Hi, we have a job from a university group that studies how machines get across broken ground. They want a ball-shaped robot that rolls and hops by thrusting straight legs out against the floor. It will come to rest any way up, so it has to carry on from wherever it lands and have a choice of directions from there. They'll take two a year. This is a premium research instrument and they'll pay for precise work, but students will strip it, so like parts should swap between places and robots, and whatever wears should be renewable.

It runs indoors and dry, on a hard floor with boards and rubble. Legs in, it has to fit a 400 mm box; legs out, a 550 mm one. Keep it under 4 kg without the tether. We want a hop of at least 150 mm. Take a landing as 1,000 N straight up on a single foot. The bench has a 24 V supply good for 2 A, with a stop switch, and bottled nitrogen at up to 7.58 bar. Any pressure housing we make ourselves must bear 10.34 bar, because they plan to raise the supply later and change the bought fittings then. A tether is fine: their hose is 6 mm bore and 9 mm outside, and their control cable is a 16-way ribbon with a 2 x 8 plug at 2.54 mm pitch. When the 24 V is cut, every leg must stop pushing and come in by itself.

We're a small precision turning and milling shop. There's no money for moulds or dies, and one fitter puts the whole thing together by hand.

**Design reasoning**

**1. What a hop and a landing ask for**

A 150 mm hop needs √(2 × 9.81 × 0.15) = 1.72 m/s upward. I budget 3.51 kg for the robot, so it weighs 34 N. A 1,000 N landing on a leg that leans 37.4° from the vertical puts 607 N across it and 795 N along it. The side load sizes the guides, the shaft and the barrel.

**2. Twelve legs, so that every resting place is a stance**

The legs point at the corners of an icosahedron, 63.4° apart. The ball rests on three feet in any of twenty stances, and each stance offers three directions.

- Six legs would lean 54.7°, and a landing would put 816 N across one.
- With twenty legs, neighbours stand 41.8° apart. Their 60 mm bases would collide unless the seats lay at least 79 mm from the centre, against 60.5 mm here. That takes 18 mm from every leg.

Firing one leg tips the ball over the other two feet. The centre must rise about 10 mm, which takes 0.3 J. One leg can give up to 349 N × 0.063 m = 22 J. The full stroke leans the ball about 14° of the 21° it needs, so momentum carries it over: the push must be a pulse.

**3. Gas, because the supply gives only 48 W**

A 63 mm stroke raises the body 50 mm. Reaching 1.72 m/s in that distance takes about 138 N upward, or 236 W at lift-off before friction. Electric legs would need twelve strong motors and an energy store inside 4 kg.

A 25.4 mm piston gives 507 mm² × 0.689 MPa = 349 N at the usual charge, and 384 N at 0.758 MPa. Spring and seal take up to 32 N. Three legs still lift with about 750 N, so gas flow limits the hop, not force. Each leg has a 3/2 solenoid valve of 1.8 W; all twelve draw 0.9 A.

**4. The frame is the tank**

A separate bottle would take the room the legs need. The core is one hollow piece of 6061-T6, 121 mm across opposite seats, with a 117 mm ball inside. About 0.79 L is left between the bases. Three legs draw 96 cm³, which drops the pressure by 11 to 15%. One piece has no joint to seal except its twelve openings and two ports.

**5. Screwed bases that stop at the right angle**

Only 0.5 to 2 mm of face is left outside each 60 mm opening, too little for a bolt circle, so each base disc screws in on M60 x 1. Its valve overhangs the disc and must point clear of its neighbours, but a plain thread stops anywhere. So the threads are timed: any disc meets any ledge just past its angle, is turned back, and is locked by a 2 x 8 dowel. The average gap of 0.04 mm is left to the O-ring. At 10.34 bar the gas pushes a disc out with 2.5 kN, about 9 MPa of shear in the thread.

Gas rises through a 4 mm drilling, returns through another, and crosses to the piston through a 2.5 mm drilling. At 2.3 m/s of leg speed it flows there at about 240 m/s, below the speed of sound.

**6. Fitting 63 mm of stroke into a 190 mm radius**

The barrel stands in a well 12 mm deep in the disc; standing on the disc's face it would lose those 12 mm. From the centre outward:

| Item | Station or length |
|---|---|
| Piston face | 53 mm |
| Head | 9.6 mm |
| Buffer | 14.9 mm |
| Stroke | 63 mm |
| Bush face | 140.5 mm |
| Foot tip, leg in | 190 mm |

**7. Guides that can be renewed**

A ball bushing for a 16 mm shaft is about 30 mm long or more, and there is room for 10. Hard anodise running on hard anodise would leave nothing to renew. I use a phosphor-bronze bush in the cap, and a bought split band of PTFE-filled acetal on the piston.

At full stroke they stand 26 mm apart, and the foot's tip is 107.5 mm beyond the bush's middle.

- Bush: 607 × 133.5 / 26 = 3.1 kN, or 19 MPa. Bronze bears about 80.
- Band: 607 × 107.5 / 26 = 2.5 kN, or 21 MPa. The band bears about 40.
- Shaft, 16.45 mm outside and 11.9 inside: 65 N m, or 206 MPa.
- Spacer's stud, 11.4 mm at its relief: 607 × 31.5 = 19 N m, or about 130 MPa. Its 6061-T6 yields near 275.
- Barrel with its 0.9 mm wall, with no help from the cage: 110 N m at its collar, or 233 MPa.

Barrel and piston are therefore of 7075-T6, which yields near 500 MPa. A floating PTFE ring seals the piston with little drag.

**8. Return and stops**

A second gas line to each cylinder would double the passages. A music-wire spring round the shaft pushes the piston in with 3.6 N at home and 27 N at full stroke. The leg weighs about 0.6 N, and I estimate 1 N of drag when vented. Inward, the piston lands on the well's floor. Outward, a urethane sleeve meets the bush.

**9. A cage between the feet**

Large rubble would otherwise reach the valves, and each cylinder would stand alone. Thirty steel ribs join the caps. Each tongue can shift in its fork before its M2 screw clamps it, which takes up build errors. The ribs are of 42CrMo4 at 38 HRC because rubble strikes them.

A flat floor must not. With the foot tips at 180 mm the ribs would clear it by only about 2 mm, and in a hard landing I estimate 1.8 kN on each of three. The floor pushes 21° out of a rib's plane, so 1,680 × 125 / 4 over a 60 mm³ section, and 645 × 125 / 4 over 16 mm³ sideways, would give about 2,100 MPa, against a yield near 1,050. So the spacers are 20.5 mm long and put the tips at 190 mm. The ribs clear the floor by 10 mm, and would still clear it by 3 mm if the rubber were squeezed away and the floor met the spacers' rims.

Feet, guides, shaft and barrel take the whole landing instead. At 1.8 kN a foot with the legs in, 1,093 N lies across each: 1,093 × 44.5 = 49 N m puts 153 MPa in the shaft, and 1,093 × 118.4 = 129 N m puts 273 MPa in the barrel. The spacer's stud comes nearest to its yield: 1,093 × 31.5 = 34 N m puts 237 MPa in it, and the 1,430 N along it adds 14, against 275. That leaves under a tenth on an estimated load, before any tightening, so the stud isn't shown to hold: the spacer should be of 7075-T6, which isn't in the model yet.

**10. Tether and control**

Millisecond pulses are timed on the robot, so a 58 x 44 mm board stands on the core with twelve valve sockets and a 2 x 8 header. The hose meets a self-closing G1/8 coupling, and the ribbon is wound round it. A relief valve opens at 7.58 bar. Keyed plugs let a valve be changed without soldering.

**Making, at two robots a year**

- *Core:* turned from bar, faceted by milling, hollowed through its openings, anodised.
- *Discs and caps:* turned, then milled and drilled. The caps are of 7075-T6.
- *Barrels and pistons:* turned, hard anodised and polished. Bores are honed to 25.44 mm and shafts turned to 16.41, so that the coat brings them to 25.40 and 16.45.
- *Bushes, sleeves, spacers:* turned. Bushes are sized after pressing.
- *Ribs:* laser cut, milled, hardened and tempered, nickel plated.
- *Springs and shaft coils:* wound from wire.
- *Driver board:* etched and drilled FR4, with bought parts soldered on.
- *Bought:* valves, seals, wear bands, feet, fittings, screws, dowels, connectors.

**Assembly**

1. Screw the fittings into the core, then the discs with plugs and O-rings. Turn each disc back to its dowel angle.
2. Drop in the dowels; the valves shut them in. Fit the board and plug in the leads.
3. Screw in the barrels with their O-rings.
4. On the bench, fit ring, band, sleeve and spacer to each piston, and press a bush into each cap.
5. Insert pistons and springs. Run each cap down, then turn it back until its lobes face their neighbours.
6. Slide the ribs in sideways with loose screws, then tighten opposite caps in turn.
7. Add shaft coils and feet. Test at low pressure behind a guard.

Before stripping anything, cut the 24 V, shut the nitrogen off at the bottle and open the relief valve's bleed knob until core and hose are empty. Only then uncouple the hose: the coupling closes itself and would keep the gas in the core, and a live hose would whip. To service a leg, take off its foot and shaft coil, then the five ribs at its cap and the cap; the piston follows.

**Check against the brief**

| Target | Verdict |
|---|---|
| 400 mm legs in, 550 mm out | Met: 380 and 506 mm |
| Under 4 kg | To be weighed: budget 3.51 kg; the estimate by pieces is nearer 3.8 |
| Carries on from any landing | Twenty stances; tipping to be tested |
| 150 mm hop | To be tested: 2.3 m/s at the leg gives the body 1.83 m/s upward, or about 154 mm once it has picked up three legs. That speed is assumed and leaves only 3%, so the flow through valve and drillings must be worked out first |
| 1,000 N on one foot | Guides, shaft and the spacer's stud hold a single landing by calculation, and the barrel in bending; their fatigue over many landings, the barrel's wall under the band, the bush's 2.8 mm seat and the other joints must be worked out before release, and these, the rubber foot and its screw are to be tested |
| 24 V, 2 A | Met: 0.9 A for all valves |
| 10.34 bar in made housings | Barrel hoop stress is 15 MPa; core and discs to be proof tested |
| Hose and ribbon | Met: 6 mm hose nipple, 2 x 8 header at 2.54 mm |
| Legs come in when power is cut | Valves vent and springs push the pistons in; to be tested |
| Parts swap, wear renewable | Discs and caps fit any place; bush, band and ring are renewable; fits to be proved on the first build |
| No moulds or dies, one fitter | No piece we make needs a mould or die; one fitter's reach to be proved on the first build |
| Cost | Not costed |

Weak spots that stay open:

- Rubble can still strike the ribs between the feet. A square fall on one rib can bend it and bring its forks to yield; inspect the cage afterwards. Ribs and forks need more section, or the group must tell us which falls onto rubble to allow for.
- The bush is only 0.6 shaft diameters long, because the stroke takes the room. Whether a side load can jam the leg in it has to be worked out.
- The shaft has no wiper, so grit will wear the bush. A felt or scraper ring must be added outside the cap.
- The spring works near its fatigue limit, and surge may make its coils touch when a leg strikes its buffer. A broken spring may leave its leg out when the power is cut, so one leg must be cycled at full charge to find the spring's life, and springs renewed well before that.
- Rolling winds up the tether. It needs a swivel for hose and ribbon, unless the group, whom I have yet to ask, can unwind it by rolling back.

I find the springs' life on the first robot, before it is handed over.

design.py (build123d, millimetres) builds the pieces and their assembly, and ends with product, the parts list, where each made piece names the folder of its shop programs. Its other words: bodies: what moves as one, the first standing still; joins: how the copies of a body hold; joints: a tree, each at 0 in the pose drawn; flexible: thin and springy; stops: copies that meet at the end of a range; springs: their two ends; cables: drawn only; order: each copy with the way it comes from, and how far; show: about six seconds of the product at work; in_place: wound, tied or threaded where it sits; yearly: how many are made in a year; spec: the ratings, loads, sizes and flows of such a product; drives: what moves each axis; balances: it walks, flies, swims or balances; tolerances: datums, sizes and fits that matter, by piece. Part 1 of 2:

FILE: design.py
import math
from functools import cache
from itertools import combinations

from build123d import *


# The twelve legs point at the corners of an icosahedron that stands on one face.
LEG_ANGLE = math.degrees(math.atan(2))  # between neighbouring legs
LEAN = math.degrees(math.acos(math.sqrt((5 + 2 * math.sqrt(5)) / 15)))  # of a standing leg
STEEP = 90 - LEAN
SHALLOW = LEG_ANGLE - STEEP
LOBES = 5
LOBE_STEP = 360 / LOBES
STROKE = 63
# leg: azimuth, elevation, and where its valve lies, counted round the leg from the top
LEGS = {
    1: (150, -SHALLOW, 16),
    2: (90, SHALLOW, 315),
    3: (30, -SHALLOW, 213),
    4: (330, -STEEP, 211),
    5: (210, -STEEP, 297),
    6: (90, -STEEP, 140),
    7: (150, STEEP, 252),
    8: (210, SHALLOW, 264),
    9: (30, STEEP, 115),
    10: (330, SHALLOW, 117),
    11: (270, STEEP, 113),
    12: (270, -SHALLOW, 294),
}

# Shop sizes
LEAD_IN, EDGE_BREAK = 0.5, 0.3
M2, M2_PITCH, M2_DRILL = 2, 0.4, 1.6
M3, M3_PITCH, M3_DRILL, M3_CLEAR = 3, 0.5, 2.5, 3.4
PIN_HOLE_D, PIN_HOLE_DEPTH = 2.5, 2.5  # in pairs, for a two-pin driver
HARD_COAT, LAP_STOCK = 0.05, 0.005  # hard anodising, half of which grows outward, and what polishing takes off it
COAT_ROOM = HARD_COAT - 2 * LAP_STOCK  # on diameter: bore, groove and shaft are cut short by this, and have their drawn sizes in the coat

# Stations along a leg, from the robot's centre
LEDGE_Z = 55  # the disc's sealing face
SEAT_Z = 60.5
PAD_Z = 65
PISTON_Z = 53  # the floor of the disc's well, which seats barrel and piston; this deep, it leaves room for guide, spring and buffer
COLLAR_Z = 71.6
BAND_Z = 114
VENT_Z = 139.5
CAP_Z = 144
ROOF_Z = 149.5  # inside the cap
SPACER_Z = 160.5
FOOT_Z = 181  # this far out, the spacers' rims would keep the ribs 3 mm off a flat floor even without the feet's rubber

# Core
TANK_D = 117  # a ball of 0.84 litres, of which 0.79 are left between the discs
SEAT_FLAT_R = 31  # each seat is a decagon
EDGE_SLOPE = LEG_ANGLE / 2
CORNER_SLOPE = 28
CORE_BALL_D = 139
EDGE_Z = SEAT_FLAT_R * math.sin(math.radians(EDGE_SLOPE)) + SEAT_Z * math.cos(math.radians(EDGE_SLOPE))
OPENING_D = 47
DISC_D, DISC_PITCH = 60, 1  # M60 x 1
DISC_RELIEF_D, DISC_RELIEF_W = 60.3, 1.5
DISC_MOUTH_W = 1.2  # plain, for the run-out of the disc's thread
# The threads of seat and disc are timed to the valve's pad: any disc meets any ledge just past its valve's direction, and is turned back to its dowel.
LEDGE_GAP = 0.04  # on average, once it is turned back
CORE_LEDGE_Z = LEDGE_Z - LEDGE_GAP
FLANK_PLAY = 0.06  # of that thread, along its axis; O-ring and gas take it up outward
PORT_D, PORT_PITCH, PORT_DRILL = 9.728, 0.907, 8.8  # G1/8 (ISO 228)
PORT_Z, PORT_SPOT_D = 67, 18
STANDOFF_Y, STANDOFF_TAP, STANDOFF_DRILL = 8, 6, 7.5  # M3

# Base disc
PLATE_T = 6
PAD_H = PAD_Z - LEDGE_Z
PAD_X, PAD_SIDE_X, PAD_FILLET, PAD_BEVEL = 13, 28.5, 3.2, (1.7, 4)  # its rear corner overhangs the plate
PAD_BLANK_D, RIM_H, DISC_THREAD_L = 66, 6.2, 4.5  # the thread runs out under the pad
BOSS_D, BOSS_BLEND = 31, 1
RIM_BREAK_FROM, RIM_BREAK_ARC = 32, 288  # the plate's edge is broken from one side of the pad to the other
WELL_FLOOR = PISTON_Z - LEDGE_Z
WELL_D, WELL_THREAD_H = 28.85, 5.5  # it pilots the barrel's collar and takes its O-ring, above the thread
WELL_RELIEF_W = 1.5
HUB_D, HUB_H = 32, 4  # under the well
KEEL_W, KEEL_H, KEEL_X, KEEL_CONE_D = 7, 9, 19, 46  # under the cross drilling; it is left of a turned cone of 45 degrees
RECESS_D, RECESS_DEPTH, RECESS_FROM, RECESS_ARC = 47, 2, 13, 315  # round the hub, from one side of the keel to the other
RECESS_R, RECESS_W = (RECESS_D + HUB_D) / 4, (RECESS_D - HUB_D) / 2
BASE_RING_D, BASE_RING_CORD = 51, 2  # O-ring 51 x 2
GROOVE_D, GROOVE_W, GROOVE_DEPTH = 55, 2.7, 1.5
GAS_D, CROSS_D, CROSS_Z, CROSS_SLOPE, CROSS_L = 4, 2.5, 7.2, 38, 22  # the cross drilling slopes down under the barrel's seat
CROSS_Y = -3
SUPPLY_AT, RETURN_AT, INLET_AT = (20.5, 6), (20, CROSS_Y), (10, CROSS_Y)
RETURN_DEPTH, INLET_DEPTH = 9.5, 5.4
PORT_RING_D, PORT_RING_CORD, PORT_SEAT_DEPTH = 4.5, 1, 0.75  # O-ring 4.5 x 1
PORT_SEAT_D = PORT_RING_D + 2 * PORT_RING_CORD
PLUG_L, PLUG_SUNK, PLUG_TAP = 3, 1.2, 5.5  # M3
VALVE_TAP, VALVE_DRILL = 4, 4.6  # M2
# The dowel drops through the pad's rear corner and keys the thread, half in the disc and half in the core. The valve shuts it in.
DOWEL_D, DOWEL_L, DOWEL_CHAMFER, DOWEL_HOLE = 2, 8, 0.2, 2.2  # ISO 2338
DOWEL_CLOCK, KEYWAY_DEPTH = -28.5, 4.3  # from the valve's direction, and into the core, where it stands on the drill's cone
DOWEL_Z = SEAT_Z - KEYWAY_DEPTH - DOWEL_CHAMFER

# Barrel
BORE = 25.4
BARREL_D = 27.2
THREAD_D, THREAD_PITCH, THREAD_RELIEF_D = 28, 0.5, 28.1  # M28 x 0.5 at both ends, with a relief in disc and cap
ROOT_THREAD_L, TOP_THREAD_L = 6, 3.2
GLAND_D, GLAND_W = 27.25, 1.3
BARREL_RING_D, BARREL_RING_CORD = 27, 1  # O-ring 27 x 1
COLLAR_D, COLLAR_L, COLLAR_TAPER = 28.8, COLLAR_Z - PISTON_Z, 1.5
PILOT_D, PILOT_PLAY, NOSE_L, NOSE_BREAK = 27.2, 0.03, 2.5, 0.25  # the plain nose centres the cap
NOSE_D = PILOT_D - PILOT_PLAY
NOSE_GAP = THREAD_PITCH / LOBES / 2  # on average: the cap is turned back from the nose by up to one lobe, to meet its ribs
BARREL_L = ROOF_Z - NOSE_GAP - PISTON_Z
VENTS, VENT_D, VENT_CLOCK = 6, 4, 30
BARREL_TURNS = {1: 23, 3: 10, 4: 16, 7: 47, 8: 17, 9: 47, 10: 22, 11: 18}  # leg: how much further its barrel screws home
BAND_W, BAND_T = 19, 0.15

# Piston, with its wear band, seal, bush, sleeve and spring
# The wear band lies on its groove's floor, at the end farthest from the bush, and keeps the head's lands off the bore. Gas passes its gap to the seal.
WEAR_W, WEAR_T, WEAR_GAP, WEAR_PLAY = 4.76, 1.59, 2, 0.06  # 3/16 by 1/16 inch, for a bore of 1 inch
WEAR_GROOVE_D, WEAR_GROOVE_W = BORE - WEAR_PLAY - 2 * WEAR_T, 4.9
# The seal is a step-cut PTFE ring with no expander. It springs lightly open against the bore, and gas behind it presses it on, at about 5 N of drag.
# Vented, it drags by under 1 N, so the light spring still draws the leg home. It floats in its groove and takes no side load.
RING_W, RING_T = 1.59, 1.59  # 1/16 inch square, for a bore of 1 inch
RING_LAP, RING_GAP, RING_SLIT = 4, 0.8, 0.05  # its joint, with room to grow when warm
RING_GROOVE_D, RING_GROOVE_W, HEAD_LAND = 21.7, 1.7, 1
RING_GROOVE_Z = WEAR_GROOVE_W + 2 * HEAD_LAND
HEAD_PLAY, GUIDE_PLAY = 0.5, 0.05
GUIDE_D = 16.5
GUIDE_BOSS_H = 1.8  # inside the cap: it holds the bush and stiffens the roof
# The bush is of bearing bronze, oiled. It is pressed in from inside with retaining compound, and its bore is sized last.
# Its long flange carries the bore on down inside the spring, and hands the buffer's blow on to the boss.
BUSH_SEAT_D, BUSH_SEAT_L, BUSH_TIGHT, BUSH_L, BUSH_FLANGE_T = 18.5, 3, 0.05, 2.8, 7.2
BUSH_Z = ROOF_Z - GUIDE_BOSS_H
LIP_D = 16.8  # the cap's roof covers the bush, and clears the shaft
CENTRING_D = 21.2  # of boss and flange, inside the spring's outer end; the sleeve centres its inner end
HEAD_D, HEAD_T = BORE - HEAD_PLAY, RING_GROOVE_Z + RING_GROOVE_W + HEAD_LAND
SHAFT_D = GUIDE_D - GUIDE_PLAY
PISTON_L = SPACER_Z - PISTON_Z
POCKET_D, POCKET_DEPTH = 21, 0.5  # in its face, for the gas to get under it
PISTON_PINS = 16  # between the driver's holes in its face
HOLLOW_D, HOLLOW_FLOOR = 11.9, 2.5
TIP_THREAD_D, TIP_PITCH, TIP_TAP = 12.7, 0.907, 10  # 1/2-28 UNEF
NECK_D, NECK_L = 15.6, 4.5  # longer than the coil, so that the spacer seats on the shaft
# The buffer is urethane of 60 Shore D. It stands on the piston's head, with room to swell inside the spring.
SLEEVE_D, SLEEVE_BORE = 20, 15.5  # before it is stretched on
SLEEVE_Z = PISTON_Z + HEAD_T
SLEEVE_L = BUSH_Z - BUSH_FLANGE_T - STROKE - SLEEVE_Z
# The spring is music wire of 0.057 inch. It is preloaded at home, and stays clear of solid on the buffer's hardest squeeze.
SPRING_WIRE, SPRING_D, SPRING_COILS, SPRING_FREE = 1.45, 24.5, 9.75, 96.5  # closed and ground ends
SPRING_Z = PISTON_Z + HEAD_T
SPRING_L = ROOF_Z - SPRING_Z
COIL_WIRE, COIL_PITCH, COIL_TURNS = 1, 1.2, 2.5
COIL_TIGHT = 0.2  # it is wound smaller than the neck, and grips it
COIL_R = (NECK_D - COIL_TIGHT + COIL_WIRE) / 2

# Spacer and foot
SPACER_D = 16
SPACER_L = FOOT_Z - SPACER_Z
STUD_L, STUD_RELIEF_D, STUD_RELIEF_W = 8, 11.4, 2
FOOT_TAP, FOOT_DRILL = 8, 10  # M3
SPACER_PINS = 10  # between the driver's holes under the foot
FOOT_D, FOOT_H, FOOT_CROWN_R = 25.4, 9, 7.8
FOOT_RECESS_D, FOOT_WEB = 8, 4
FOOT_SCREW_L = 10
CENTRE_Z = ((FOOT_Z + FOOT_H - FOOT_CROWN_R) * math.cos(math.radians(LEAN))
            + (FOOT_D / 2 - FOOT_CROWN_R) * math.sin(math.radians(LEAN)) + FOOT_CROWN_R)

# Cap: end of the cylinder and node of the cage
CAP_H, CAP_FLAT_D, CAP_RIM_H, CAP_BLANK_D = 7.5, 23, 5.6, 43
CAP_DEPTH = ROOF_Z - CAP_Z
CAP_RELIEF_W = 1.3  # the barrel's thread ends in it
CAP_THREAD_L = CAP_DEPTH - GUIDE_BOSS_H - CAP_RELIEF_W
LOBE_X, LOBE_W, SCALLOP_R = 21, 6.2, 15
FORK_X, FORK_FLOOR, FORK_W = 16.3, 2.6, 2.2  # to the centre of its round root
RIB_SCREW_X, RIB_SCREW_L, RIB_SCREW_HOLE = 18, 6, 2.1  # close in the upper jaw, and tapped into the lower jaw
SPOT_D, SPOT_H = 4.4, 6

# Rib, in its own plane about the robot's centre
RIB_W = 6
RIB_INNER_R, RIB_CREST_R = 145.5, 154.5
# Each tongue may slide 0.3 in or 0.35 out before its screw draws the fork shut on it, which takes up the errors of core, discs, barrels and caps.
# Under a blow on the bow the shoulders meet the lobes before the holes meet the screws.
SHOULDER_PLAY, TONGUE_PLAY, TONGUE_HOLE = 0.3, 0.05, 2.7
RIB_END_X = LOBE_X + SHOULDER_PLAY
TONGUE_X, TONGUE_T, TONGUE_NOSE_R = 15.6, FORK_W - TONGUE_PLAY, 1
TONGUE_TOP_Z = CAP_Z + FORK_FLOOR + TONGUE_T
RIB_FLANGE, RIB_POCKET_DEPTH = 1.3, 2.2
RIB_POCKET_END, RIB_POCKET_R, RIB_FLOOR_R = 58.2, 1.6, 1
WEB_AT, WEB_T, WEB_SLANT = (26.5, 147.5), 2, 42

# Valve, in the base disc's directions; its coil points to -y
VALVE_X, VALVE_W, VALVE_H = 21.5, 13, 14
VALVE_FRONT, VALVE_BACK, VALVE_END_T, VALVE_BEVEL = 10, -16.5, 3, 0.8
VALVE_HOLES, VALVE_SPOT_D, VALVE_SPOT_DEPTH = [(-5, 2), (5, -11)], 4.2, 1.3  # the valve's own pattern, which the pad follows
VALVE_SCREWS = [(VALVE_X + x, y) for x, y in VALVE_HOLES]
SOLENOID_L, SOLENOID_NOSE_D, SOLENOID_NOSE_L = 27, 9.5, 5.5
LAMP_W, LAMP_L, LAMP_H, LAMP_WALL = 11, 13, 6.5, 0.8
LAMP_COLLAR_L, LAMP_COLLAR_H = 3, 8
LAMP_BOARD_H, LED_D, LED_H = 2, 3, 3.2
VALVE_PLUG_W, VALVE_PLUG_L, VALVE_PLUG_H = 8, 6, 6.5
LEAD_D, LEAD_PITCH, LEAD_Z, LEAD_SLEEVE_D, LEAD_SLEEVE_L = 1.3, 2.4, 4, 2.2, 7
CASE_SCREWS, CASE_SCREW_D, CASE_SCREW_L = [(4.7, 5.2), (-4.7, -5.2)], 1.6, 2
CASE_NOTCH, CASE_NOTCH_DEPTH = 4, 0.8  # at two corners of end cap and coil, for the screws' heads
VALVE_SCREW_L, VALVE_HOLE = 16, 2.2
VOLTS, VALVE_OHMS = 24, 320  # 1.8 W

# Driver board and gas fittings, behind the core
STANDOFF_L, STANDOFF_AF, STANDOFF_STUD, BOARD_SCREW_L = 20, 5.5, 5, 6
BOARD_L, BOARD_W, BOARD_T, BOARD_CORNER_R, BOARD_HOLE = 58, 44, 1.6, 3, 3.2
HEADER_Y, HEADER_PITCH, RIBBON_WAYS = 16.6, 2.54, 16  # IDC box header 2 x 8
HEADER_L, HEADER_W, HEADER_H = 28, 8.9, 9
RIBBON_PLUG_L, RIBBON_PLUG_W, RIBBON_PLUG_H = 24.8, 6, 14
SOCKET_L, SOCKET_W, SOCKET_H, SOCKET_PITCH, SOCKET_PLUG_H = 5.9, 4.5, 6, 2, 8  # JST PH, 2-way
SOCKET_X, SOCKET_Y, SOCKET_STEP = 25, -18, 8
SOCKET_FLOOR, HEADER_FLOOR, KEY_W = 1.5, 2.5, 4
PLUG_TIGHT = 0.04  # across each plug, for the grip of its housing
PIN_D, PIN_L, SOCKET_HOLE, HEADER_HOLE = 0.6, 3, 0.75, 1
FITTING_AF, FITTING_HEX_H, FITTING_THREAD_L, FITTING_BORE = 14, 7, 6, 5
COUPLING_D, COUPLING_L, NIPPLE_D, HOSE_TAIL_L = 16, 36, 8, 14
RELIEF_D, RELIEF_L = 12, 26

# Ties and tether
TIE_W, TIE_T, TIE_HEAD, TIE_HEAD_H, TIE_EYE_D = 2.5, 0.8, 4.2, 3.6, 3.4
TIE_EYE_R = (BARREL_D + TIE_EYE_D) / 2
TIED_VALVE, VALVE_TIE_Y, VALVE_TIE_EYE_Z = 9, -18.5, 5  # one valve has its leads tied to its side
LEAD_STEP = 4
HOSE_D = 9
RIBBON_D, RIBBON_TURN = 1.2, 110
RIBBON_R = (HOSE_D + RIBBON_D) / 2 + 0.1
RIBBON_JOINS = 5  # tenths of a turn along the hose, where a tie takes the pull off the plug

ON_FLOOR = (Align.CENTER, Align.CENTER, Align.MIN)
HANGING = (Align.CENTER, Align.CENTER, Align.MAX)


def polar(radius, angle):
    return radius * math.cos(math.radians(angle)), radius * math.sin(math.radians(angle))


def half_section(*corners):
    """The outline of a turned piece, as (radius, height) corners."""
    with BuildSketch(Plane.XZ) as section:
        with BuildLine():
            Polyline(*corners, close=True)
        make_face()
    return section.sketch


# ---------------------------------------------------------------- places

CENTRE = Vector(0, 0, CENTRE_Z)


def way(leg):
    azimuth, elevation, _ = LEGS[leg]
    flat, rise = polar(1, elevation)
    return Vector(*polar(flat, azimuth), rise)


def facing(leg, direction):
    """A frame at the robot's centre, z along the leg and x toward the direction."""
    return Plane(CENTRE, x_dir=direction - way(leg) * direction.dot(way(leg)), z_dir=way(leg)).location


RIBS = [(a, b) for a, b in combinations(LEGS, 2) if way(a).dot(way(b)) > 0]
NEIGHBOURS = {leg: [other for other in LEGS if other != leg and way(leg).dot(way(other)) > 0] for leg in LEGS}


def on_leg(leg, z):
    """A station on a leg, x toward a neighbour."""
    return facing(leg, way(NEIGHBOURS[leg][0])) * Pos(0, 0, z)


def on_base(leg, z):
    """A station on a leg, x toward its valve."""
    return facing(leg, Vector(0, 0, 1)) * Rot(0, 0, LEGS[leg][2]) * Pos(0, 0, z)


def on_valve(leg):
    return on_base(leg, PAD_Z) * Pos(VALVE_X, 0, 0)


def rib_plane(a, b):
    return Plane(CENTRE, x_dir=way(b) - way(a), z_dir=way(b).cross(way(a)))


# The core's own z is leg 2, and its x points toward leg 6.
CORE_PLACE = facing(2, way(6))
UPPER_SEATS = [Location(), *[Rot(0, 0, LOBE_STEP * k) * Rot(0, LEG_ANGLE, 0) * Rot(0, 0, 180) for k in range(LOBES)]]
SEATS = UPPER_SEATS + [seat * Rot(0, 180, 0) for seat in UPPER_SEATS]
FILL_PORT, RELIEF_PORT = (Rot(0, 0, side * LOBE_STEP / 2) * Rot(0, LEAN, 0) * Pos(0, 0, PORT_Z) for side in (1, -1))
BOARD_FACET = Rot(0, EDGE_SLOPE, 0) * Pos(0, 0, EDGE_Z)
STANDOFFS = [(0, STANDOFF_Y), (0, -STANDOFF_Y)]
BOARD_PLACE = CORE_PLACE * BOARD_FACET * Pos(0, 0, STANDOFF_L)
SOCKET_ROW = [(k - 1.5) * SOCKET_STEP for k in range(4)]
SOCKETS = [*[(-SOCKET_X, -k - 2, 90) for k in SOCKET_ROW], *[(k, SOCKET_Y, 0) for k in SOCKET_ROW], *[(SOCKET_X, k - 2, 90) for k in SOCKET_ROW]]
RIB_ENDS = [Rot(0, 0, EDGE_SLOPE) * Rot(-90, 0, 0), Rot(0, 0, -EDGE_SLOPE) * Rot(-90, 0, 180)]  # the two legs' frames
CROSS_DRILLING = Pos(PAD_SIDE_X, CROSS_Y, CROSS_Z) * Rot(0, 90 - CROSS_SLOPE, 0)
DOWEL_AT = polar(DISC_D / 2, DOWEL_CLOCK)
KEYWAYS = [CORE_PLACE.inverse() * on_base(leg, SEAT_Z) * Pos(DOWEL_AT) for leg in LEGS]


# ---------------------------------------------------------------- made pieces

def faceted_ball():
    """12 seats, 30 facets between them, and three facets at each of the 20 corners."""
    facets = {}
    for seat in SEATS:
        places = [seat * Pos(0, 0, SEAT_Z)]
        for k in range(2 * LOBES):
            slope = CORNER_SLOPE if k % 2 else EDGE_SLOPE
            places.append(seat * Rot(0, 0, k * LOBE_STEP / 2) * Pos(SEAT_FLAT_R, 0, SEAT_Z) * Rot(0, slope, 0))
        for plane in map(Plane, places):
            facets[tuple(round(v, 3) for v in plane.z_dir)] = plane
    with BuildPart() as ball:
        Box(CORE_BALL_D, CORE_BALL_D, CORE_BALL_D)
        for facet in facets.values():
            split(bisect_by=facet, keep=Keep.BOTTOM)
    return ball.part


def make_core():
    with BuildPart() as core:
        add(faceted_ball())
        Sphere(TANK_D / 2, mode=Mode.SUBTRACT)
        # threaded opening, with a relief and a ledge for the disc's seal
        with BuildPart(mode=Mode.PRIVATE) as opening:
            revolve(half_section(
                (0, TANK_D / 3), (OPENING_D / 2, TANK_D / 3), (OPENING_D / 2, CORE_LEDGE_Z), (DISC_RELIEF_D / 2, CORE_LEDGE_Z),
                (DISC_RELIEF_D / 2, CORE_LEDGE_Z + DISC_RELIEF_W), (DISC_D / 2, CORE_LEDGE_Z + DISC_RELIEF_W),
                (DISC_D / 2, SEAT_Z - DISC_MOUTH_W), (DISC_RELIEF_D / 2, SEAT_Z - DISC_MOUTH_W),
                (DISC_RELIEF_D / 2, SEAT_Z - EDGE_BREAK), (DISC_RELIEF_D / 2 + EDGE_BREAK, SEAT_Z), (0, SEAT_Z)), Axis.Z)
        with Locations(*SEATS):
            add(opening.part, mode=Mode.SUBTRACT)
        # a half-round keyway in each seat sets its valve's direction
        with Locations(*KEYWAYS):
            Hole(DOWEL_HOLE / 2, KEYWAY_DEPTH)
            with Locations((0, 0, -KEYWAY_DEPTH)):
                Cone(0, DOWEL_HOLE / 2, 0.3 * DOWEL_HOLE, align=HANGING, mode=Mode.SUBTRACT)
        # fill and relief ports
        with Locations(FILL_PORT, RELIEF_PORT):
            Cylinder(PORT_SPOT_D / 2, CORE_BALL_D - 2 * PORT_Z, align=ON_FLOOR, mode=Mode.SUBTRACT)
            Cylinder(PORT_D / 2, PORT_Z - TANK_D / 3, align=HANGING, mode=Mode.SUBTRACT)
        # blind holes for the board's standoffs
        with Locations(BOARD_FACET), Locations(*STANDOFFS):
            Hole(M3 / 2, STANDOFF_TAP)
            Hole(M3_DRILL / 2, STANDOFF_DRILL)
    return core.part


PAD_FRONT = VALVE_FRONT + VALVE_END_T
PAD_RIM = [(PAD_X, VALVE_BACK), (PAD_SIDE_X, VALVE_BACK), (PAD_SIDE_X, PAD_FRONT - PAD_BEVEL[1]), (PAD_SIDE_X - PAD_BEVEL[0], PAD_FRONT)]


def pad_outline():
    """The boss round the barrel, joined to the pad under the valve."""
    with BuildSketch() as pad:
        Polygon((0, 0), (PAD_X, 0), *PAD_RIM, (0, PAD_FRONT), align=None)
        Circle(BOSS_D / 2)
        fillet([v for v in pad.vertices() if v.X > 0 and math.isclose(math.hypot(v.X, v.Y), BOSS_D / 2)], PAD_FILLET)
    return pad.sketch


def pad_sides():
    """The pad's back, outer side and bevel, run out at both ends: they meet the plate without a blend."""
    back, *corners, front = map(Vector, PAD_RIM)
    return [tuple(p)[:2] for p in (back + (back - corners[0]) / 4, *corners, front + (front - corners[-1]) / 2)]


def keel_outline():
    with BuildSketch() as keel:
        with Locations(((INLET_AT[0] + KEEL_X) / 2, CROSS_Y)):
            SlotCenterToCenter(KEEL_X - INLET_AT[0], KEEL_W)
    return keel.sketch


def recess_outline():
    with BuildSketch() as recess:
        with BuildLine():
            middle = CenterArc((0, 0), RECESS_R, RECESS_FROM, RECESS_ARC)
        SlotArc(middle, RECESS_W)
    return recess.sketch


def make_base_disc():
    relief, thread = WELL_FLOOR + WELL_RELIEF_W, WELL_FLOOR + WELL_THREAD_H
    with BuildPart() as disc:
        revolve(half_section(
            (0, -KEEL_H), (KEEL_CONE_D / 2 - KEEL_H, -KEEL_H), (KEEL_CONE_D / 2, 0), (DISC_D / 2 - LEAD_IN, 0), (DISC_D / 2, LEAD_IN),
            (DISC_D / 2, RIM_H), (PAD_BLANK_D / 2, RIM_H), (PAD_BLANK_D / 2, PAD_H),
            (WELL_D / 2 + EDGE_BREAK, PAD_H), (WELL_D / 2, PAD_H - LEAD_IN), (WELL_D / 2, thread + (WELL_D - THREAD_D) / 2),
            (THREAD_D / 2, thread), (THREAD_D / 2, relief), (THREAD_RELIEF_D / 2, relief), (THREAD_RELIEF_D / 2, WELL_FLOOR),
            (0, WELL_FLOOR)), Axis.Z)
        # boss and pad stand on the plate, with a blend at their foot
        with BuildPart(mode=Mode.PRIVATE) as around:
            with BuildSketch(Plane.XY.offset(PLATE_T)):
                Circle(PAD_BLANK_D)
                add(pad_outline(), mode=Mode.SUBTRACT)
            extrude(amount=PAD_H)
            fillet(around.faces().sort_by(Axis.Z)[0].inner_wires()[0].edges(), BOSS_BLEND)
            with BuildSketch(Plane.XY.offset(PLATE_T)):
                Polygon((pad_sides()[0][0], -DISC_D), (DISC_D, -DISC_D), (DISC_D, pad_sides()[-1][1]), *pad_sides()[::-1], align=None)
            extrude(amount=PAD_H)
        add(around.part, mode=Mode.SUBTRACT)
        # broken edges round boss and pad, and round the plate
        chamfer(disc.faces().sort_by(Axis.Z)[-1].outer_wire().edges(), EDGE_BREAK)
        corner = half_section((DISC_D / 2 - 2 * EDGE_BREAK, PLATE_T + EDGE_BREAK), (DISC_D / 2 + EDGE_BREAK, PLATE_T + EDGE_BREAK),
                              (DISC_D / 2 + EDGE_BREAK, PLATE_T - 2 * EDGE_BREAK))
        revolve(corner.rotate(Axis.Z, RIM_BREAK_FROM), Axis.Z, RIM_BREAK_ARC, mode=Mode.SUBTRACT)
        # underside: keel, recess and the O-ring's groove
        with BuildSketch(Plane.XY.offset(-HUB_H)):
            Circle(KEEL_CONE_D / 2)
            add(keel_outline(), mode=Mode.SUBTRACT)
        extrude(amount=HUB_H - KEEL_H, mode=Mode.SUBTRACT)
        with BuildSketch(Plane.XY.offset(RECESS_DEPTH)):
            add(recess_outline())
        extrude(amount=-RECESS_DEPTH - HUB_H, mode=Mode.SUBTRACT)
        with BuildSketch():
            Circle(GROOVE_D / 2)
            Circle(GROOVE_D / 2 - GROOVE_W, mode=Mode.SUBTRACT)
        extrude(amount=GROOVE_DEPTH, mode=Mode.SUBTRACT)
        # gas rises to the valve, comes back down and crosses to the inlet under the piston
        with Locations((*SUPPLY_AT, PAD_H)):
            CounterBoreHole(GAS_D / 2, PORT_SEAT_D / 2, PORT_SEAT_DEPTH, PAD_H + HUB_H)
        with Locations((*RETURN_AT, PAD_H)):
            CounterBoreHole(GAS_D / 2, PORT_SEAT_D / 2, PORT_SEAT_DEPTH, RETURN_DEPTH)
        with Locations((*INLET_AT, WELL_FLOOR)):
            Cylinder(GAS_D / 2, INLET_DEPTH, align=HANGING, mode=Mode.SUBTRACT)
        with Locations(CROSS_DRILLING):
            Hole(CROSS_D / 2, CROSS_L)
            Hole(M3 / 2, PLUG_TAP)
        with Locations(*[(x, y, PAD_H) for x, y in VALVE_SCREWS]):
            Hole(M2 / 2, VALVE_TAP)
            Hole(M2_DRILL / 2, VALVE_DRILL)
        # the dowel's hole runs on down the rim as a half-round keyway
        with Locations((*DOWEL_AT, PAD_H)):
            Hole(DOWEL_HOLE / 2)
    return disc.part


def make_barrel():
    nose, gland = BARREL_L - NOSE_L, ROOT_THREAD_L + GLAND_W
    thread, step = nose - TOP_THREAD_L, (THREAD_D - BARREL_D) / 2
    with BuildPart() as barrel:
        revolve(half_section(
            (BORE / 2, 0), (THREAD_D / 2 - step, 0), (THREAD_D / 2, step), (THREAD_D / 2, ROOT_THREAD_L),
            (GLAND_D / 2, ROOT_THREAD_L), (GLAND_D / 2, gland), (COLLAR_D / 2, gland),
            (COLLAR_D / 2, COLLAR_L), (BARREL_D / 2, COLLAR_L + COLLAR_TAPER),
            (BARREL_D / 2, thread - step), (THREAD_D / 2, thread), (THREAD_D / 2, nose - step), (NOSE_D / 2, nose),
            (NOSE_D / 2, BARREL_L - NOSE_BREAK), (NOSE_D / 2 - NOSE_BREAK, BARREL_L), (BORE / 2 + NOSE_BREAK, BARREL_L),
            (BORE / 2, BARREL_L - NOSE_BREAK)), Axis.Z)
        with Locations((0, 0, VENT_Z - PISTON_Z)), PolarLocations(BORE / 2, VENTS, VENT_CLOCK):
            Cylinder(VENT_D / 2, VENT_D, rotation=(0, 90, 0), mode=Mode.SUBTRACT)
    return barrel.part


def make_piston():
    land, neck = HEAD_LAND + WEAR_GROOVE_W, PISTON_L - NECK_L
    with BuildPart() as piston:
        revolve(half_section(
            (0, POCKET_DEPTH), (POCKET_D / 2, POCKET_DEPTH), (POCKET_D / 2, 0),
            (HEAD_D / 2 - EDGE_BREAK, 0), (HEAD_D / 2, EDGE_BREAK), (HEAD_D / 2, HEAD_LAND), (WEAR_GROOVE_D / 2, HEAD_LAND),
            (WEAR_GROOVE_D / 2, land), (HEAD_D / 2, land), (HEAD_D / 2, RING_GROOVE_Z), (RING_GROOVE_D / 2, RING_GROOVE_Z),
            (RING_GROOVE_D / 2, HEAD_T - HEAD_LAND), (HEAD_D / 2, HEAD_T - HEAD_LAND), (HEAD_D / 2, HEAD_T - EDGE_BREAK), (HEAD_D / 2 - EDGE_BREAK, HEAD_T),
            (SHAFT_D / 2, HEAD_T), (SHAFT_D / 2, neck - LEAD_IN), (NECK_D / 2, neck),
            (NECK_D / 2, PISTON_L - EDGE_BREAK), (NECK_D / 2 - EDGE_BREAK, PISTON_L), (0, PISTON_L)), Axis.Z)
        with Locations((0, 0, PISTON_L)):
            Hole(HOLLOW_D / 2, PISTON_L - HOLLOW_FLOOR)
            CounterSinkHole(TIP_THREAD_D / 2, TIP_THREAD_D / 2 + EDGE_BREAK, TIP_TAP, counter_sink_angle=90)
        with Locations((0, 0, POCKET_DEPTH)), GridLocations(PISTON_PINS, 0, 2, 1):
            Cylinder(PIN_HOLE_D / 2, PIN_HOLE_DEPTH, align=ON_FLOOR, mode=Mode.SUBTRACT)
    return piston.part


def make_guide_bush():
    outer = (BUSH_SEAT_D + BUSH_TIGHT) / 2
    with BuildPart() as bush:
        revolve(half_section(
            (GUIDE_D / 2 + EDGE_BREAK, -BUSH_FLANGE_T), (CENTRING_D / 2 - EDGE_BREAK, -BUSH_FLANGE_T), (CENTRING_D / 2, EDGE_BREAK - BUSH_FLANGE_T),
            (CENTRING_D / 2, 0), (outer, 0), (outer, BUSH_L - LEAD_IN), (outer - EDGE_BREAK, BUSH_L), (GUIDE_D / 2, BUSH_L),
            (GUIDE_D / 2, EDGE_BREAK - BUSH_FLANGE_T)), Axis.Z)
    return bush.part


def make_stop_sleeve():
    with BuildPart() as sleeve:
        Cylinder(SLEEVE_D / 2, SLEEVE_L, align=ON_FLOOR)
        Hole(SLEEVE_BORE / 2)
        chamfer(sleeve.edges().filter_by(GeomType.CIRCLE), EDGE_BREAK)
    return sleeve.part


def make_return_spring():
    with BuildPart() as spring:
        with BuildSketch():
            Circle(SPRING_D / 2)
            Circle(SPRING_D / 2 - SPRING_WIRE, mode=Mode.SUBTRACT)
        extrude(amount=SPRING_L)
    return spring.part


def make_shaft_coil():
    with BuildPart() as coil:
        with BuildLine():
            path = Helix(COIL_PITCH, COIL_PITCH / 4, COIL_R, center=(0, 0, COIL_WIRE / 2))
        with BuildSketch(Plane(path @ 0, z_dir=path % 0)):
            Circle(COIL_WIRE / 2)
        quarter = sweep(is_frenet=True)
        with Locations(*[Pos(0, 0, k * COIL_PITCH / 4) * Rot(0, 0, 90 * k) for k in range(1, round(4 * COIL_TURNS))]):
            add(quarter)
    return coil.part


def make_spacer():
    with BuildPart() as spacer:
        revolve(half_section(
            (0, -STUD_L), (TIP_THREAD_D / 2 - 2 * LEAD_IN, -STUD_L), (TIP_THREAD_D / 2, 2 * LEAD_IN - STUD_L),
            (TIP_THREAD_D / 2, -STUD_RELIEF_W), (STUD_RELIEF_D / 2, -STUD_RELIEF_W), (STUD_RELIEF_D / 2, 0), (SPACER_D / 2, 0),
            (SPACER_D / 2, SPACER_L - EDGE_BREAK), (SPACER_D / 2 - EDGE_BREAK, SPACER_L), (0, SPACER_L)), Axis.Z)
        with Locations((0, 0, SPACER_L)):
            Hole(M3 / 2, FOOT_TAP)
            Hole(M3_DRILL / 2, FOOT_DRILL)
            with GridLocations(SPACER_PINS, 0, 2, 1):
                Hole(PIN_HOLE_D / 2, PIN_HOLE_DEPTH)
    return spacer.part


def cap_outline():
    """Five square-ended lobes with a scallop between each two."""
    reach, spread = math.hypot(LOBE_X, LOBE_W / 2), math.degrees(math.atan2(LOBE_W / 2, LOBE_X))
    with BuildSketch() as outline:
        with BuildLine():
            for k in range(LOBES):
                at = k * LOBE_STEP
                Line(polar(reach, at - spread), polar(reach, at + spread))
                ThreePointArc(polar(reach, at + spread), polar(SCALLOP_R, at + LOBE_STEP / 2), polar(reach, at + LOBE_STEP - spread))
        make_face()
    return outline.sketch


def make_cap():
    boss = CAP_DEPTH - GUIDE_BOSS_H
    with BuildPart() as cap:
        revolve(half_section(
            (THREAD_D / 2 + EDGE_BREAK, 0), (CAP_BLANK_D / 2, 0), (CAP_BLANK_D / 2, CAP_RIM_H), (CAP_FLAT_D / 2, CAP_H),
            (LIP_D / 2, CAP_H), (LIP_D / 2, boss + BUSH_SEAT_L), (BUSH_SEAT_D / 2, boss + BUSH_SEAT_L),
            (BUSH_SEAT_D / 2, boss + EDGE_BREAK), (BUSH_SEAT_D / 2 + EDGE_BREAK, boss), (CENTRING_D / 2, boss),
            (CENTRING_D / 2, CAP_DEPTH), (PILOT_D / 2, CAP_DEPTH), (PILOT_D / 2, boss), (THREAD_RELIEF_D / 2, boss),
            (THREAD_RELIEF_D / 2, CAP_THREAD_L), (THREAD_D / 2, CAP_THREAD_L), (THREAD_D / 2, EDGE_BREAK)), Axis.Z)
        extrude(cap_outline(), amount=CAP_H, mode=Mode.INTERSECT)
        # each lobe is a fork for a rib's tongue
        with Locations((0, 0, FORK_FLOOR + FORK_W / 2)), PolarLocations(FORK_X, LOBES):
            Cylinder(FORK_W / 2, 3 * LOBE_W, rotation=(90, 0, 0), mode=Mode.SUBTRACT)
            Box(LOBE_X, 3 * LOBE_W, FORK_W, align=(Align.MIN, Align.CENTER, Align.CENTER), mode=Mode.SUBTRACT)
        with Locations((0, 0, SPOT_H)), PolarLocations(RIB_SCREW_X, LOBES):
            Cylinder(SPOT_D / 2, CAP_H, align=ON_FLOOR, mode=Mode.SUBTRACT)
            Hole(RIB_SCREW_HOLE / 2, SPOT_H - FORK_FLOOR - FORK_W / 2)
            Hole(M2 / 2, CAP_H)
    return cap.part


def rib_point(x, z, end=1):
    """A place in the rib's plane, given from the leg at one of its ends: x off the axis, z along it."""
    spot = (RIB_ENDS[end] * Pos(x, 0, z)).position
    return spot.X, spot.Y


RIB_CORNER = rib_point(RIB_END_X, CAP_Z + CAP_RIM_H)
RIB_OUTER_R = (RIB_CORNER[0] ** 2 + (RIB_CREST_R - RIB_CORNER[1]) ** 2) / (2 * (RIB_CREST_R - RIB_CORNER[1]))


def rib_outline(stock=0):
    """A bow that is deepest at its crest, with a tongue at each end; stock lies on the tongues' faces and on the shoulders."""
    shoulder = RIB_END_X - stock
    heel = math.sqrt(RIB_INNER_R ** 2 - shoulder ** 2)
    low, high = TONGUE_TOP_Z - TONGUE_T - stock, TONGUE_TOP_Z + stock
    corners = [(shoulder, CAP_Z + CAP_RIM_H + stock / 4), (shoulder, high), (TONGUE_X, high), (TONGUE_X, low), (shoulder, low), (shoulder, heel)]
    left, right = ([rib_point(x, z, end) for x, z in corners] for end in (0, 1))
    with BuildSketch() as outline:
        with BuildLine():
            ThreePointArc(left[0], (0, RIB_CREST_R), right[0])
            ThreePointArc(left[-1], (0, RIB_INNER_R), right[-1])
            Polyline(*left)
            Polyline(*right)
        make_face()
        fillet([outline.vertices().sort_by_distance((*nose, 0))[0] for nose in left[2:4] + right[2:4]], TONGUE_NOSE_R + stock)
    return outline.sketch


def rib_pockets():
    """Three pockets between the flanges, parted by two slanted webs."""
    with BuildSketch() as pockets:
        with Locations((0, RIB_CREST_R - RIB_OUTER_R)):
            Circle(RIB_OUTER_R - RIB_FLANGE)
        Circle(RIB_INNER_R + RIB_FLANGE, mode=Mode.SUBTRACT)
        spread = math.degrees(math.asin(RIB_POCKET_END / RIB_INNER_R)) - 0.5
        Polygon((0, 0), polar(2 * RIB_CREST_R, 90 - spread), polar(2 * RIB_CREST_R, 90 + spread), align=None, mode=Mode.INTERSECT)
        for side in (-1, 1):
            with Locations((side * WEB_AT[0], WEB_AT[1])):
                Rectangle(4 * RIB_W, WEB_T, rotation=side * WEB_SLANT, mode=Mode.SUBTRACT)
        fillet(pockets.vertices(), RIB_POCKET_R)
    return pockets.sketch


def make_rib():
    with BuildPart() as rib:
        extrude(rib_outline(), amount=RIB_W / 2, both=True)
        sides = rib.edges().group_by(Axis.Z)
        chamfer(sides[0] + sides[-1], EDGE_BREAK)  # also leads the tongues sideways into their forks
        with BuildPart(mode=Mode.PRIVATE) as pockets:
            with BuildSketch(Plane.XY.offset(RIB_W / 2 - RIB_POCKET_DEPTH)):
                add(rib_pockets())
            extrude(amount=RIB_W)
            fillet(pockets.edges().group_by(Axis.Z)[0], RIB_FLOOR_R)
            mirror(about=Plane.XY)
        add(pockets.part, mode=Mode.SUBTRACT)
        with Locations(*RIB_ENDS), Locations((RIB_SCREW_X, 0, TONGUE_TOP_Z)):
            Hole(TONGUE_HOLE / 2, 2 * TONGUE_T)
    return rib.part


def make_driver_board():
    with BuildPart() as board:
        with BuildSketch():
            RectangleRounded(BOARD_L, BOARD_W, BOARD_CORNER_R)
            with Locations(*STANDOFFS):
                Circle(BOARD_HOLE / 2, mode=Mode.SUBTRACT)
            with Locations(*[Pos(x, y) * Rot(0, 0, turn) for x, y, turn in SOCKETS]), GridLocations(SOCKET_PITCH, 0, 2, 1):
                Circle(SOCKET_HOLE / 2, mode=Mode.SUBTRACT)
            with Locations((0, HEADER_Y)), GridLocations(HEADER_PITCH, HEADER_PITCH, RIBBON_WAYS // 2, 2):
                Circle(HEADER_HOLE / 2, mode=Mode.SUBTRACT)
        extrude(amount=BOARD_T)
    return board.part

# ---------------------------------------------------------------- bought pieces

def cap_screw(d, length, head, key):
    """ISO 4762."""
    with BuildPart() as screw:
        Cylinder(head / 2, d, align=ON_FLOOR)
        chamfer(screw.edges().sort_by(Axis.Z)[-1], d / 10)
        Cylinder(d / 2, length, align=HANGING)
        with BuildSketch(Plane.XY.offset(d)):
            RegularPolygon(key / 2, 6, major_radius=False)
        extrude(amount=-0.55 * d, mode=Mode.SUBTRACT)
    return screw.part


def pan_screw(d, length, head, height):
    """ISO 7045."""
    with BuildPart() as screw:
        Cylinder(head / 2, height, align=ON_FLOOR)
        fillet(screw.edges().sort_by(Axis.Z)[-1], height / 2)
        Cylinder(d / 2, length, align=HANGING)
        with BuildSketch(Plane.XY.offset(height)):
            Rectangle(d, d / 4)
            Rectangle(d / 4, d)
        extrude(amount=-0.6 * height, mode=Mode.SUBTRACT)
    return screw.part


def o_ring(bore, cord):
    with BuildPart() as ring:
        Torus((bore + cord) / 2, cord / 2)
    return ring.part


def make_rib_screw():
    return cap_screw(M2, RIB_SCREW_L, 3.8, 1.5)


def make_valve_screw():
    return cap_screw(M2, VALVE_SCREW_L, 3.8, 1.5)


def make_foot_screw():
    return pan_screw(M3, FOOT_SCREW_L, 5.6, 2.4)


def make_valve_case_screw():
    return pan_screw(CASE_SCREW_D, CASE_SCREW_L, 3.2, 1.3)


def make_base_seal():
    return o_ring(BASE_RING_D, BASE_RING_CORD)


def make_barrel_seal():
    return o_ring(BARREL_RING_D, BARREL_RING_CORD)


def make_valve_seal():
    return o_ring(PORT_RING_D, PORT_RING_CORD)


def make_piston_seal():
    with BuildPart() as ring:
        with BuildSketch():
            Circle(BORE / 2)
            Circle(BORE / 2 - RING_T, mode=Mode.SUBTRACT)
        extrude(amount=RING_W / 2, both=True)
        # the step cut
        with BuildSketch(Plane.YZ):
            Rectangle(RING_LAP, RING_SLIT)
            with Locations((-RING_LAP / 2, -RING_W / 2), (RING_LAP / 2, RING_W / 2)):
                Rectangle(RING_GAP, RING_W + RING_SLIT)
        extrude(amount=BORE, mode=Mode.SUBTRACT)
    return ring.part


def make_wear_band():
    with BuildPart() as band:
        with BuildSketch():
            Circle(WEAR_GROOVE_D / 2 + WEAR_T)
            Circle(WEAR_GROOVE_D / 2, mode=Mode.SUBTRACT)
            Rectangle(BORE, WEAR_GAP, align=(Align.MAX, Align.CENTER), mode=Mode.SUBTRACT)
        extrude(amount=WEAR_W / 2, both=True)
    return band.part


def make_disc_dowel():
    with BuildPart() as dowel:
        Cylinder(DOWEL_D / 2, DOWEL_L, align=ON_FLOOR)
        chamfer(dowel.edges().filter_by(GeomType.CIRCLE), DOWEL_CHAMFER)
    return dowel.part


def make_drilling_plug():
    with BuildPart() as plug:
        Cylinder(M3 / 2, PLUG_L, align=HANGING)
        with BuildSketch():
            RegularPolygon(1.5 / 2, 6, major_radius=False)
        extrude(amount=-1.2, mode=Mode.SUBTRACT)
    return plug.part


def make_foot():
    with BuildPart() as foot:
        Cylinder(FOOT_D / 2, FOOT_H, align=ON_FLOOR)
        fillet(foot.edges().sort_by(Axis.Z)[-1], FOOT_CROWN_R)
        fillet(foot.edges().sort_by(Axis.Z)[0], 0.8)
        with Locations((0, 0, FOOT_H)):
            CounterBoreHole(M3_CLEAR / 2, FOOT_RECESS_D / 2, FOOT_H - FOOT_WEB)
    return foot.part


def make_number_band():
    with BuildPart() as band:
        with BuildSketch():
            Circle(BARREL_D / 2 + 0.02 + BAND_T)
            Circle(BARREL_D / 2 + 0.02, mode=Mode.SUBTRACT)
        extrude(amount=BAND_W)
    return band.part


def valve_block(y0, y1):
    """A length of the valve's section."""
    with BuildPart() as block:
        with Locations((0, (y0 + y1) / 2, 0)):
            Box(VALVE_W, y1 - y0, VALVE_H, align=ON_FLOOR)
        chamfer(block.edges().filter_by(Axis.Y).group_by(Axis.Z)[-1], VALVE_BEVEL)
    return block.part


SOLENOID_END = VALVE_BACK - SOLENOID_L
END_CAP_FACE = Pos(0, VALVE_FRONT + VALVE_END_T, VALVE_H / 2) * Rot(-90, 0, 0)
SOLENOID_FACE = Pos(0, SOLENOID_END, VALVE_H / 2) * Rot(90, 0, 0)
LEAD_START_Y = VALVE_BACK - LAMP_L - VALVE_PLUG_L - LEAD_SLEEVE_L
CASE_SCREW_PLACES = ([END_CAP_FACE * Pos(x, -y, -CASE_NOTCH_DEPTH) for x, y in CASE_SCREWS]
                     + [SOLENOID_FACE * Pos(-x, y, -CASE_NOTCH_DEPTH) for x, y in CASE_SCREWS])
LAMP_ROOM = (LAMP_W - 2 * LAMP_WALL, LAMP_L - LAMP_COLLAR_L - LAMP_WALL)
LAMP_PLACE = Pos(0, VALVE_BACK - LAMP_WALL - LAMP_ROOM[1] / 2, VALVE_H)


def case_screw_seat():
    """A corner's notch, with the hole for a case screw."""
    with BuildPart() as seat:
        with BuildSketch():
            RectangleRounded(CASE_NOTCH, CASE_NOTCH, CASE_NOTCH / 4)
        extrude(amount=CASE_NOTCH_DEPTH)
        Cylinder(CASE_SCREW_D / 2, CASE_SCREW_L, align=HANGING)
    return seat.part


def make_valve_body():
    with BuildPart() as body:
        add(valve_block(VALVE_BACK, VALVE_FRONT))
        with Locations(*[(x, y, VALVE_H) for x, y in VALVE_HOLES]):
            CounterBoreHole(VALVE_HOLE / 2, VALVE_SPOT_D / 2, VALVE_SPOT_DEPTH)
        # mouths of the supply and cylinder ports below, and of the exhaust toward the barrel
        with Locations(*[(x - VALVE_X, y) for x, y in (SUPPLY_AT, RETURN_AT)]):
            Cylinder(GAS_D / 2, VALVE_H / 2, align=ON_FLOOR, mode=Mode.SUBTRACT)
        with Locations((-VALVE_W / 2, VALVE_BACK + 2 * GAS_D, VALVE_H / 2)):
            Cylinder(GAS_D / 2, VALVE_W / 2, rotation=(0, 90, 0), mode=Mode.SUBTRACT)
    return body.part


def make_valve_end_cap():
    with BuildPart() as end_cap:
        add(valve_block(VALVE_FRONT, VALVE_FRONT + VALVE_END_T))
        with Locations(*CASE_SCREW_PLACES[:2]):
            add(case_screw_seat(), mode=Mode.SUBTRACT)
    return end_cap.part


def make_valve_solenoid():
    with BuildPart() as solenoid:
        add(valve_block(SOLENOID_END, VALVE_BACK))
        with Locations(*CASE_SCREW_PLACES[2:]):
            add(case_screw_seat(), mode=Mode.SUBTRACT)
        with Locations(SOLENOID_FACE):
            Cylinder(SOLENOID_NOSE_D / 2 - 0.2, SOLENOID_NOSE_L, align=ON_FLOOR)
        chamfer(solenoid.edges().sort_by(Axis.Y)[0], LEAD_IN)
        with Locations(SOLENOID_FACE * Pos(0, 0, SOLENOID_NOSE_L)):
            Hole(SOLENOID_NOSE_D / 4, 1)  # manual override
        # keyed plug with a sleeve on each lead
        with Locations((0, VALVE_BACK - LAMP_L - VALVE_PLUG_L / 2, VALVE_H)):
            Box(VALVE_PLUG_W, VALVE_PLUG_L, VALVE_PLUG_H, align=ON_FLOOR)
        with BuildSketch(Plane.XZ.offset(-LEAD_START_Y)):
            with Locations((0, VALVE_H + LEAD_Z)), GridLocations(LEAD_PITCH, 0, 2, 1):
                Circle(LEAD_SLEEVE_D / 2)
        extrude(amount=-LEAD_SLEEVE_L)
    return solenoid.part


def make_valve_lamp_cover():
    with BuildPart() as cover:
        with Locations((0, VALVE_BACK - LAMP_L / 2, VALVE_H)):
            Box(LAMP_W, LAMP_L, LAMP_H, align=ON_FLOOR)
        chamfer(cover.edges().filter_by(Axis.X).group_by(Axis.Z)[-1].sort_by(Axis.Y)[-1], LEAD_IN)
        # raised collar toward the plug
        with Locations((0, VALVE_BACK - LAMP_L + LAMP_COLLAR_L / 2, VALVE_H)):
            Box(LAMP_W, LAMP_COLLAR_L, LAMP_COLLAR_H, align=ON_FLOOR)
        with Locations(LAMP_PLACE):
            Box(*LAMP_ROOM, LAMP_H - LAMP_WALL, align=ON_FLOOR, mode=Mode.SUBTRACT)
    return cover.part


def make_valve_lamp():
    """The indicator on its small board."""
    with BuildPart() as lamp:
        Box(*LAMP_ROOM, LAMP_BOARD_H, align=ON_FLOOR)
        with Locations((0, 0, LAMP_BOARD_H)):
            Cylinder(LED_D / 2, LED_H, align=ON_FLOOR)
        fillet(lamp.edges().sort_by(Axis.Z)[-1], 0.4 * LED_D)
    return lamp.part


def make_standoff():
    with BuildPart() as standoff:
        with BuildSketch():
            RegularPolygon(STANDOFF_AF / 2, 6, major_radius=False)
        extrude(amount=STANDOFF_L)
        Cylinder(M3 / 2, STANDOFF_STUD, align=HANGING)
        with Locations((0, 0, STANDOFF_L)):
            Hole(M3 / 2, STANDOFF_TAP + 1)
    return standoff.part


def make_board_screw():
    return pan_screw(M3, BOARD_SCREW_L, 5.6, 2.4)


def make_lead_socket():
    with BuildPart() as socket:
        Box(SOCKET_L, SOCKET_W, SOCKET_H, align=ON_FLOOR)
        with Locations((0, 0, SOCKET_FLOOR)):
            Box(SOCKET_L - 1, SOCKET_W - 1, SOCKET_H, align=ON_FLOOR, mode=Mode.SUBTRACT)
            Box(KEY_W / 2, SOCKET_W, SOCKET_H, align=(Align.CENTER, Align.MIN, Align.MIN), mode=Mode.SUBTRACT)
        with GridLocations(SOCKET_PITCH, 0, 2, 1):
            Cylinder(PIN_D / 2, PIN_L, align=HANGING)
    return socket.part


def make_lead_plug():
    with BuildPart() as plug:
        with Locations((0, 0, SOCKET_FLOOR)):
            Box(SOCKET_L - 1 + PLUG_TIGHT, SOCKET_W - 1 + PLUG_TIGHT, SOCKET_PLUG_H - SOCKET_FLOOR, align=ON_FLOOR)
            Box(KEY_W / 2 - 0.2, SOCKET_W / 2, SOCKET_H - SOCKET_FLOOR, align=(Align.CENTER, Align.MIN, Align.MIN))
        with Locations((0, 0, SOCKET_PLUG_H - 1)):
            Box(SOCKET_L, SOCKET_W, 1, align=ON_FLOOR)
    return plug.part


def make_ribbon_header():
    with BuildPart() as header:
        Box(HEADER_L, HEADER_W, HEADER_H, align=ON_FLOOR)
        with Locations((0, 0, HEADER_FLOOR)):
            Box(RIBBON_PLUG_L, RIBBON_PLUG_W, HEADER_H, align=ON_FLOOR, mode=Mode.SUBTRACT)
            Box(KEY_W, HEADER_W, HEADER_H, align=(Align.CENTER, Align.MAX, Align.MIN), mode=Mode.SUBTRACT)
        with GridLocations(HEADER_PITCH, HEADER_PITCH, RIBBON_WAYS // 2, 2):
            Cylinder(PIN_D / 2, PIN_L, align=HANGING)
    return header.part


def make_ribbon_plug():
    with BuildPart() as plug:
        with Locations((0, 0, HEADER_FLOOR)):
            Box(RIBBON_PLUG_L + PLUG_TIGHT, RIBBON_PLUG_W + PLUG_TIGHT, RIBBON_PLUG_H - HEADER_FLOOR, align=ON_FLOOR)
            Box(KEY_W - 0.4, HEADER_W / 2, HEADER_H - HEADER_FLOOR, align=(Align.CENTER, Align.MAX, Align.MIN))
    return plug.part


def make_fill_coupling():
    with BuildPart() as coupling:
        Cylinder(PORT_D / 2, FITTING_THREAD_L, align=HANGING)
        with BuildSketch():
            RegularPolygon(FITTING_AF / 2, 6, major_radius=False)
        extrude(amount=FITTING_HEX_H)
        Cylinder(FITTING_AF / 2 - 0.5, COUPLING_L, align=ON_FLOOR)
        with Locations((0, 0, COUPLING_L)):
            Cylinder(COUPLING_D / 2, COUPLING_L / 3, align=HANGING)  # release sleeve
            CounterBoreHole(FITTING_BORE / 2, NIPPLE_D / 2, COUPLING_L / 3)
    return coupling.part


def make_hose_nipple():
    with BuildPart() as nipple:
        Cylinder(NIPPLE_D / 2, COUPLING_L / 3, align=HANGING)
        Cylinder(RELIEF_D / 2, 3, align=ON_FLOOR)
        Cylinder(HOSE_D / 2 + 1, HOSE_TAIL_L, align=ON_FLOOR)  # crimped ferrule
        Hole(FITTING_BORE / 2)
    return nipple.part


def make_relief_valve():
    with BuildPart() as valve:
        Cylinder(PORT_D / 2, FITTING_THREAD_L, align=HANGING)
        with BuildSketch():
            RegularPolygon(FITTING_AF / 2, 6, major_radius=False)
        extrude(amount=FITTING_HEX_H)
        Cylinder(RELIEF_D / 2, RELIEF_L, align=ON_FLOOR)
        with Locations((0, 0, RELIEF_L)):  # bleed knob
            Cylinder(RELIEF_D / 6, 4, align=ON_FLOOR)
        with Locations((0, 0, RELIEF_L + 4)):
            Cylinder(RELIEF_D / 2 - 1, 3, align=ON_FLOOR)
        Cylinder(FITTING_BORE / 2, FITTING_THREAD_L, align=HANGING, mode=Mode.SUBTRACT)
        with Locations((0, 0, 2 * FITTING_HEX_H)):
            Cylinder(FITTING_BORE / 3, RELIEF_D, rotation=(0, 90, 0), mode=Mode.SUBTRACT)
    return valve.part


def tie_loop(more):
    """Drawn round the barrel, and over the pair of leads that lies along it."""
    with BuildSketch() as loop:
        big, small = BARREL_D / 2 + more, TIE_EYE_D / 2 + more
        touch = math.degrees(math.acos((big - small) / TIE_EYE_R))
        x, y = polar(small, touch)
        with BuildLine():
            ThreePointArc(polar(big, touch), (-big, 0), polar(big, -touch))
            Line(polar(big, -touch), (TIE_EYE_R + x, -y))
            ThreePointArc((TIE_EYE_R + x, -y), (TIE_EYE_R + small, 0), (TIE_EYE_R + x, y))
            Line((TIE_EYE_R + x, y), polar(big, touch))
        make_face()
    return loop.sketch


def make_barrel_tie():
    with BuildPart() as tie:
        extrude(tie_loop(TIE_T), amount=TIE_W / 2, both=True)
        with Locations((-BARREL_D / 2, 0, 0)):
            Box(TIE_HEAD_H, TIE_HEAD, TIE_HEAD, align=(Align.MAX, Align.CENTER, Align.CENTER))
        extrude(tie_loop(0), amount=TIE_HEAD, both=True, mode=Mode.SUBTRACT)
    return tie.part


def make_valve_tie():
    """Drawn round coil and lamp cover, and over the pair of leads beside them."""
    side, top = VALVE_W / 2, VALVE_H + LAMP_H
    with BuildPart() as tie:
        with BuildSketch(Plane.XZ):
            eye = Polygon((-side, 0), (side, 0), (side + TIE_EYE_D, VALVE_TIE_EYE_Z - TIE_EYE_D / 2), (side + TIE_EYE_D, VALVE_TIE_EYE_Z + TIE_EYE_D / 2),
                          (LAMP_W / 2, top), (-LAMP_W / 2, top), (-side, VALVE_H), align=None)
            offset(amount=TIE_T)
            add(eye, mode=Mode.SUBTRACT)
        extrude(amount=TIE_W / 2, both=True)
        with Locations((LAMP_W / 2, 0, top)):
            Box(TIE_HEAD, TIE_HEAD, TIE_HEAD_H, align=(Align.MAX, Align.CENTER, Align.MIN))
    return tie.part


def round_tie(eye):
    with BuildPart() as tie:
        Cylinder(eye / 2 + TIE_T, TIE_W)
        with Locations((eye / 2, 0, 0)):
            Box(TIE_HEAD_H, TIE_HEAD, TIE_HEAD, align=(Align.MIN, Align.CENTER, Align.CENTER))
        Hole(eye / 2)
    return tie.part


def make_lead_tie():
    return round_tie(TIE_EYE_D)


def make_tether_tie():
    return round_tie(2 * RIBBON_R + RIBBON_D)


# ---------------------------------------------------------------- leads and tether

BARREL_TIES = {1: (95, 235), 4: (99, 105), 5: (85, 175), 10: (85, 325)}  # leg: station, and angle from the top
LEAD_TIES = {3: 19, 4: 12, 5: 18, 7: 8, 8: 18, 10: 18, 11: 12, 12: 15}  # valve: length of lead up to its tie


def barrel_tie_place(leg):
    z, angle = BARREL_TIES[leg]
    return facing(leg, Vector(0, 0, 1)) * Rot(0, 0, angle) * Pos(0, 0, z)
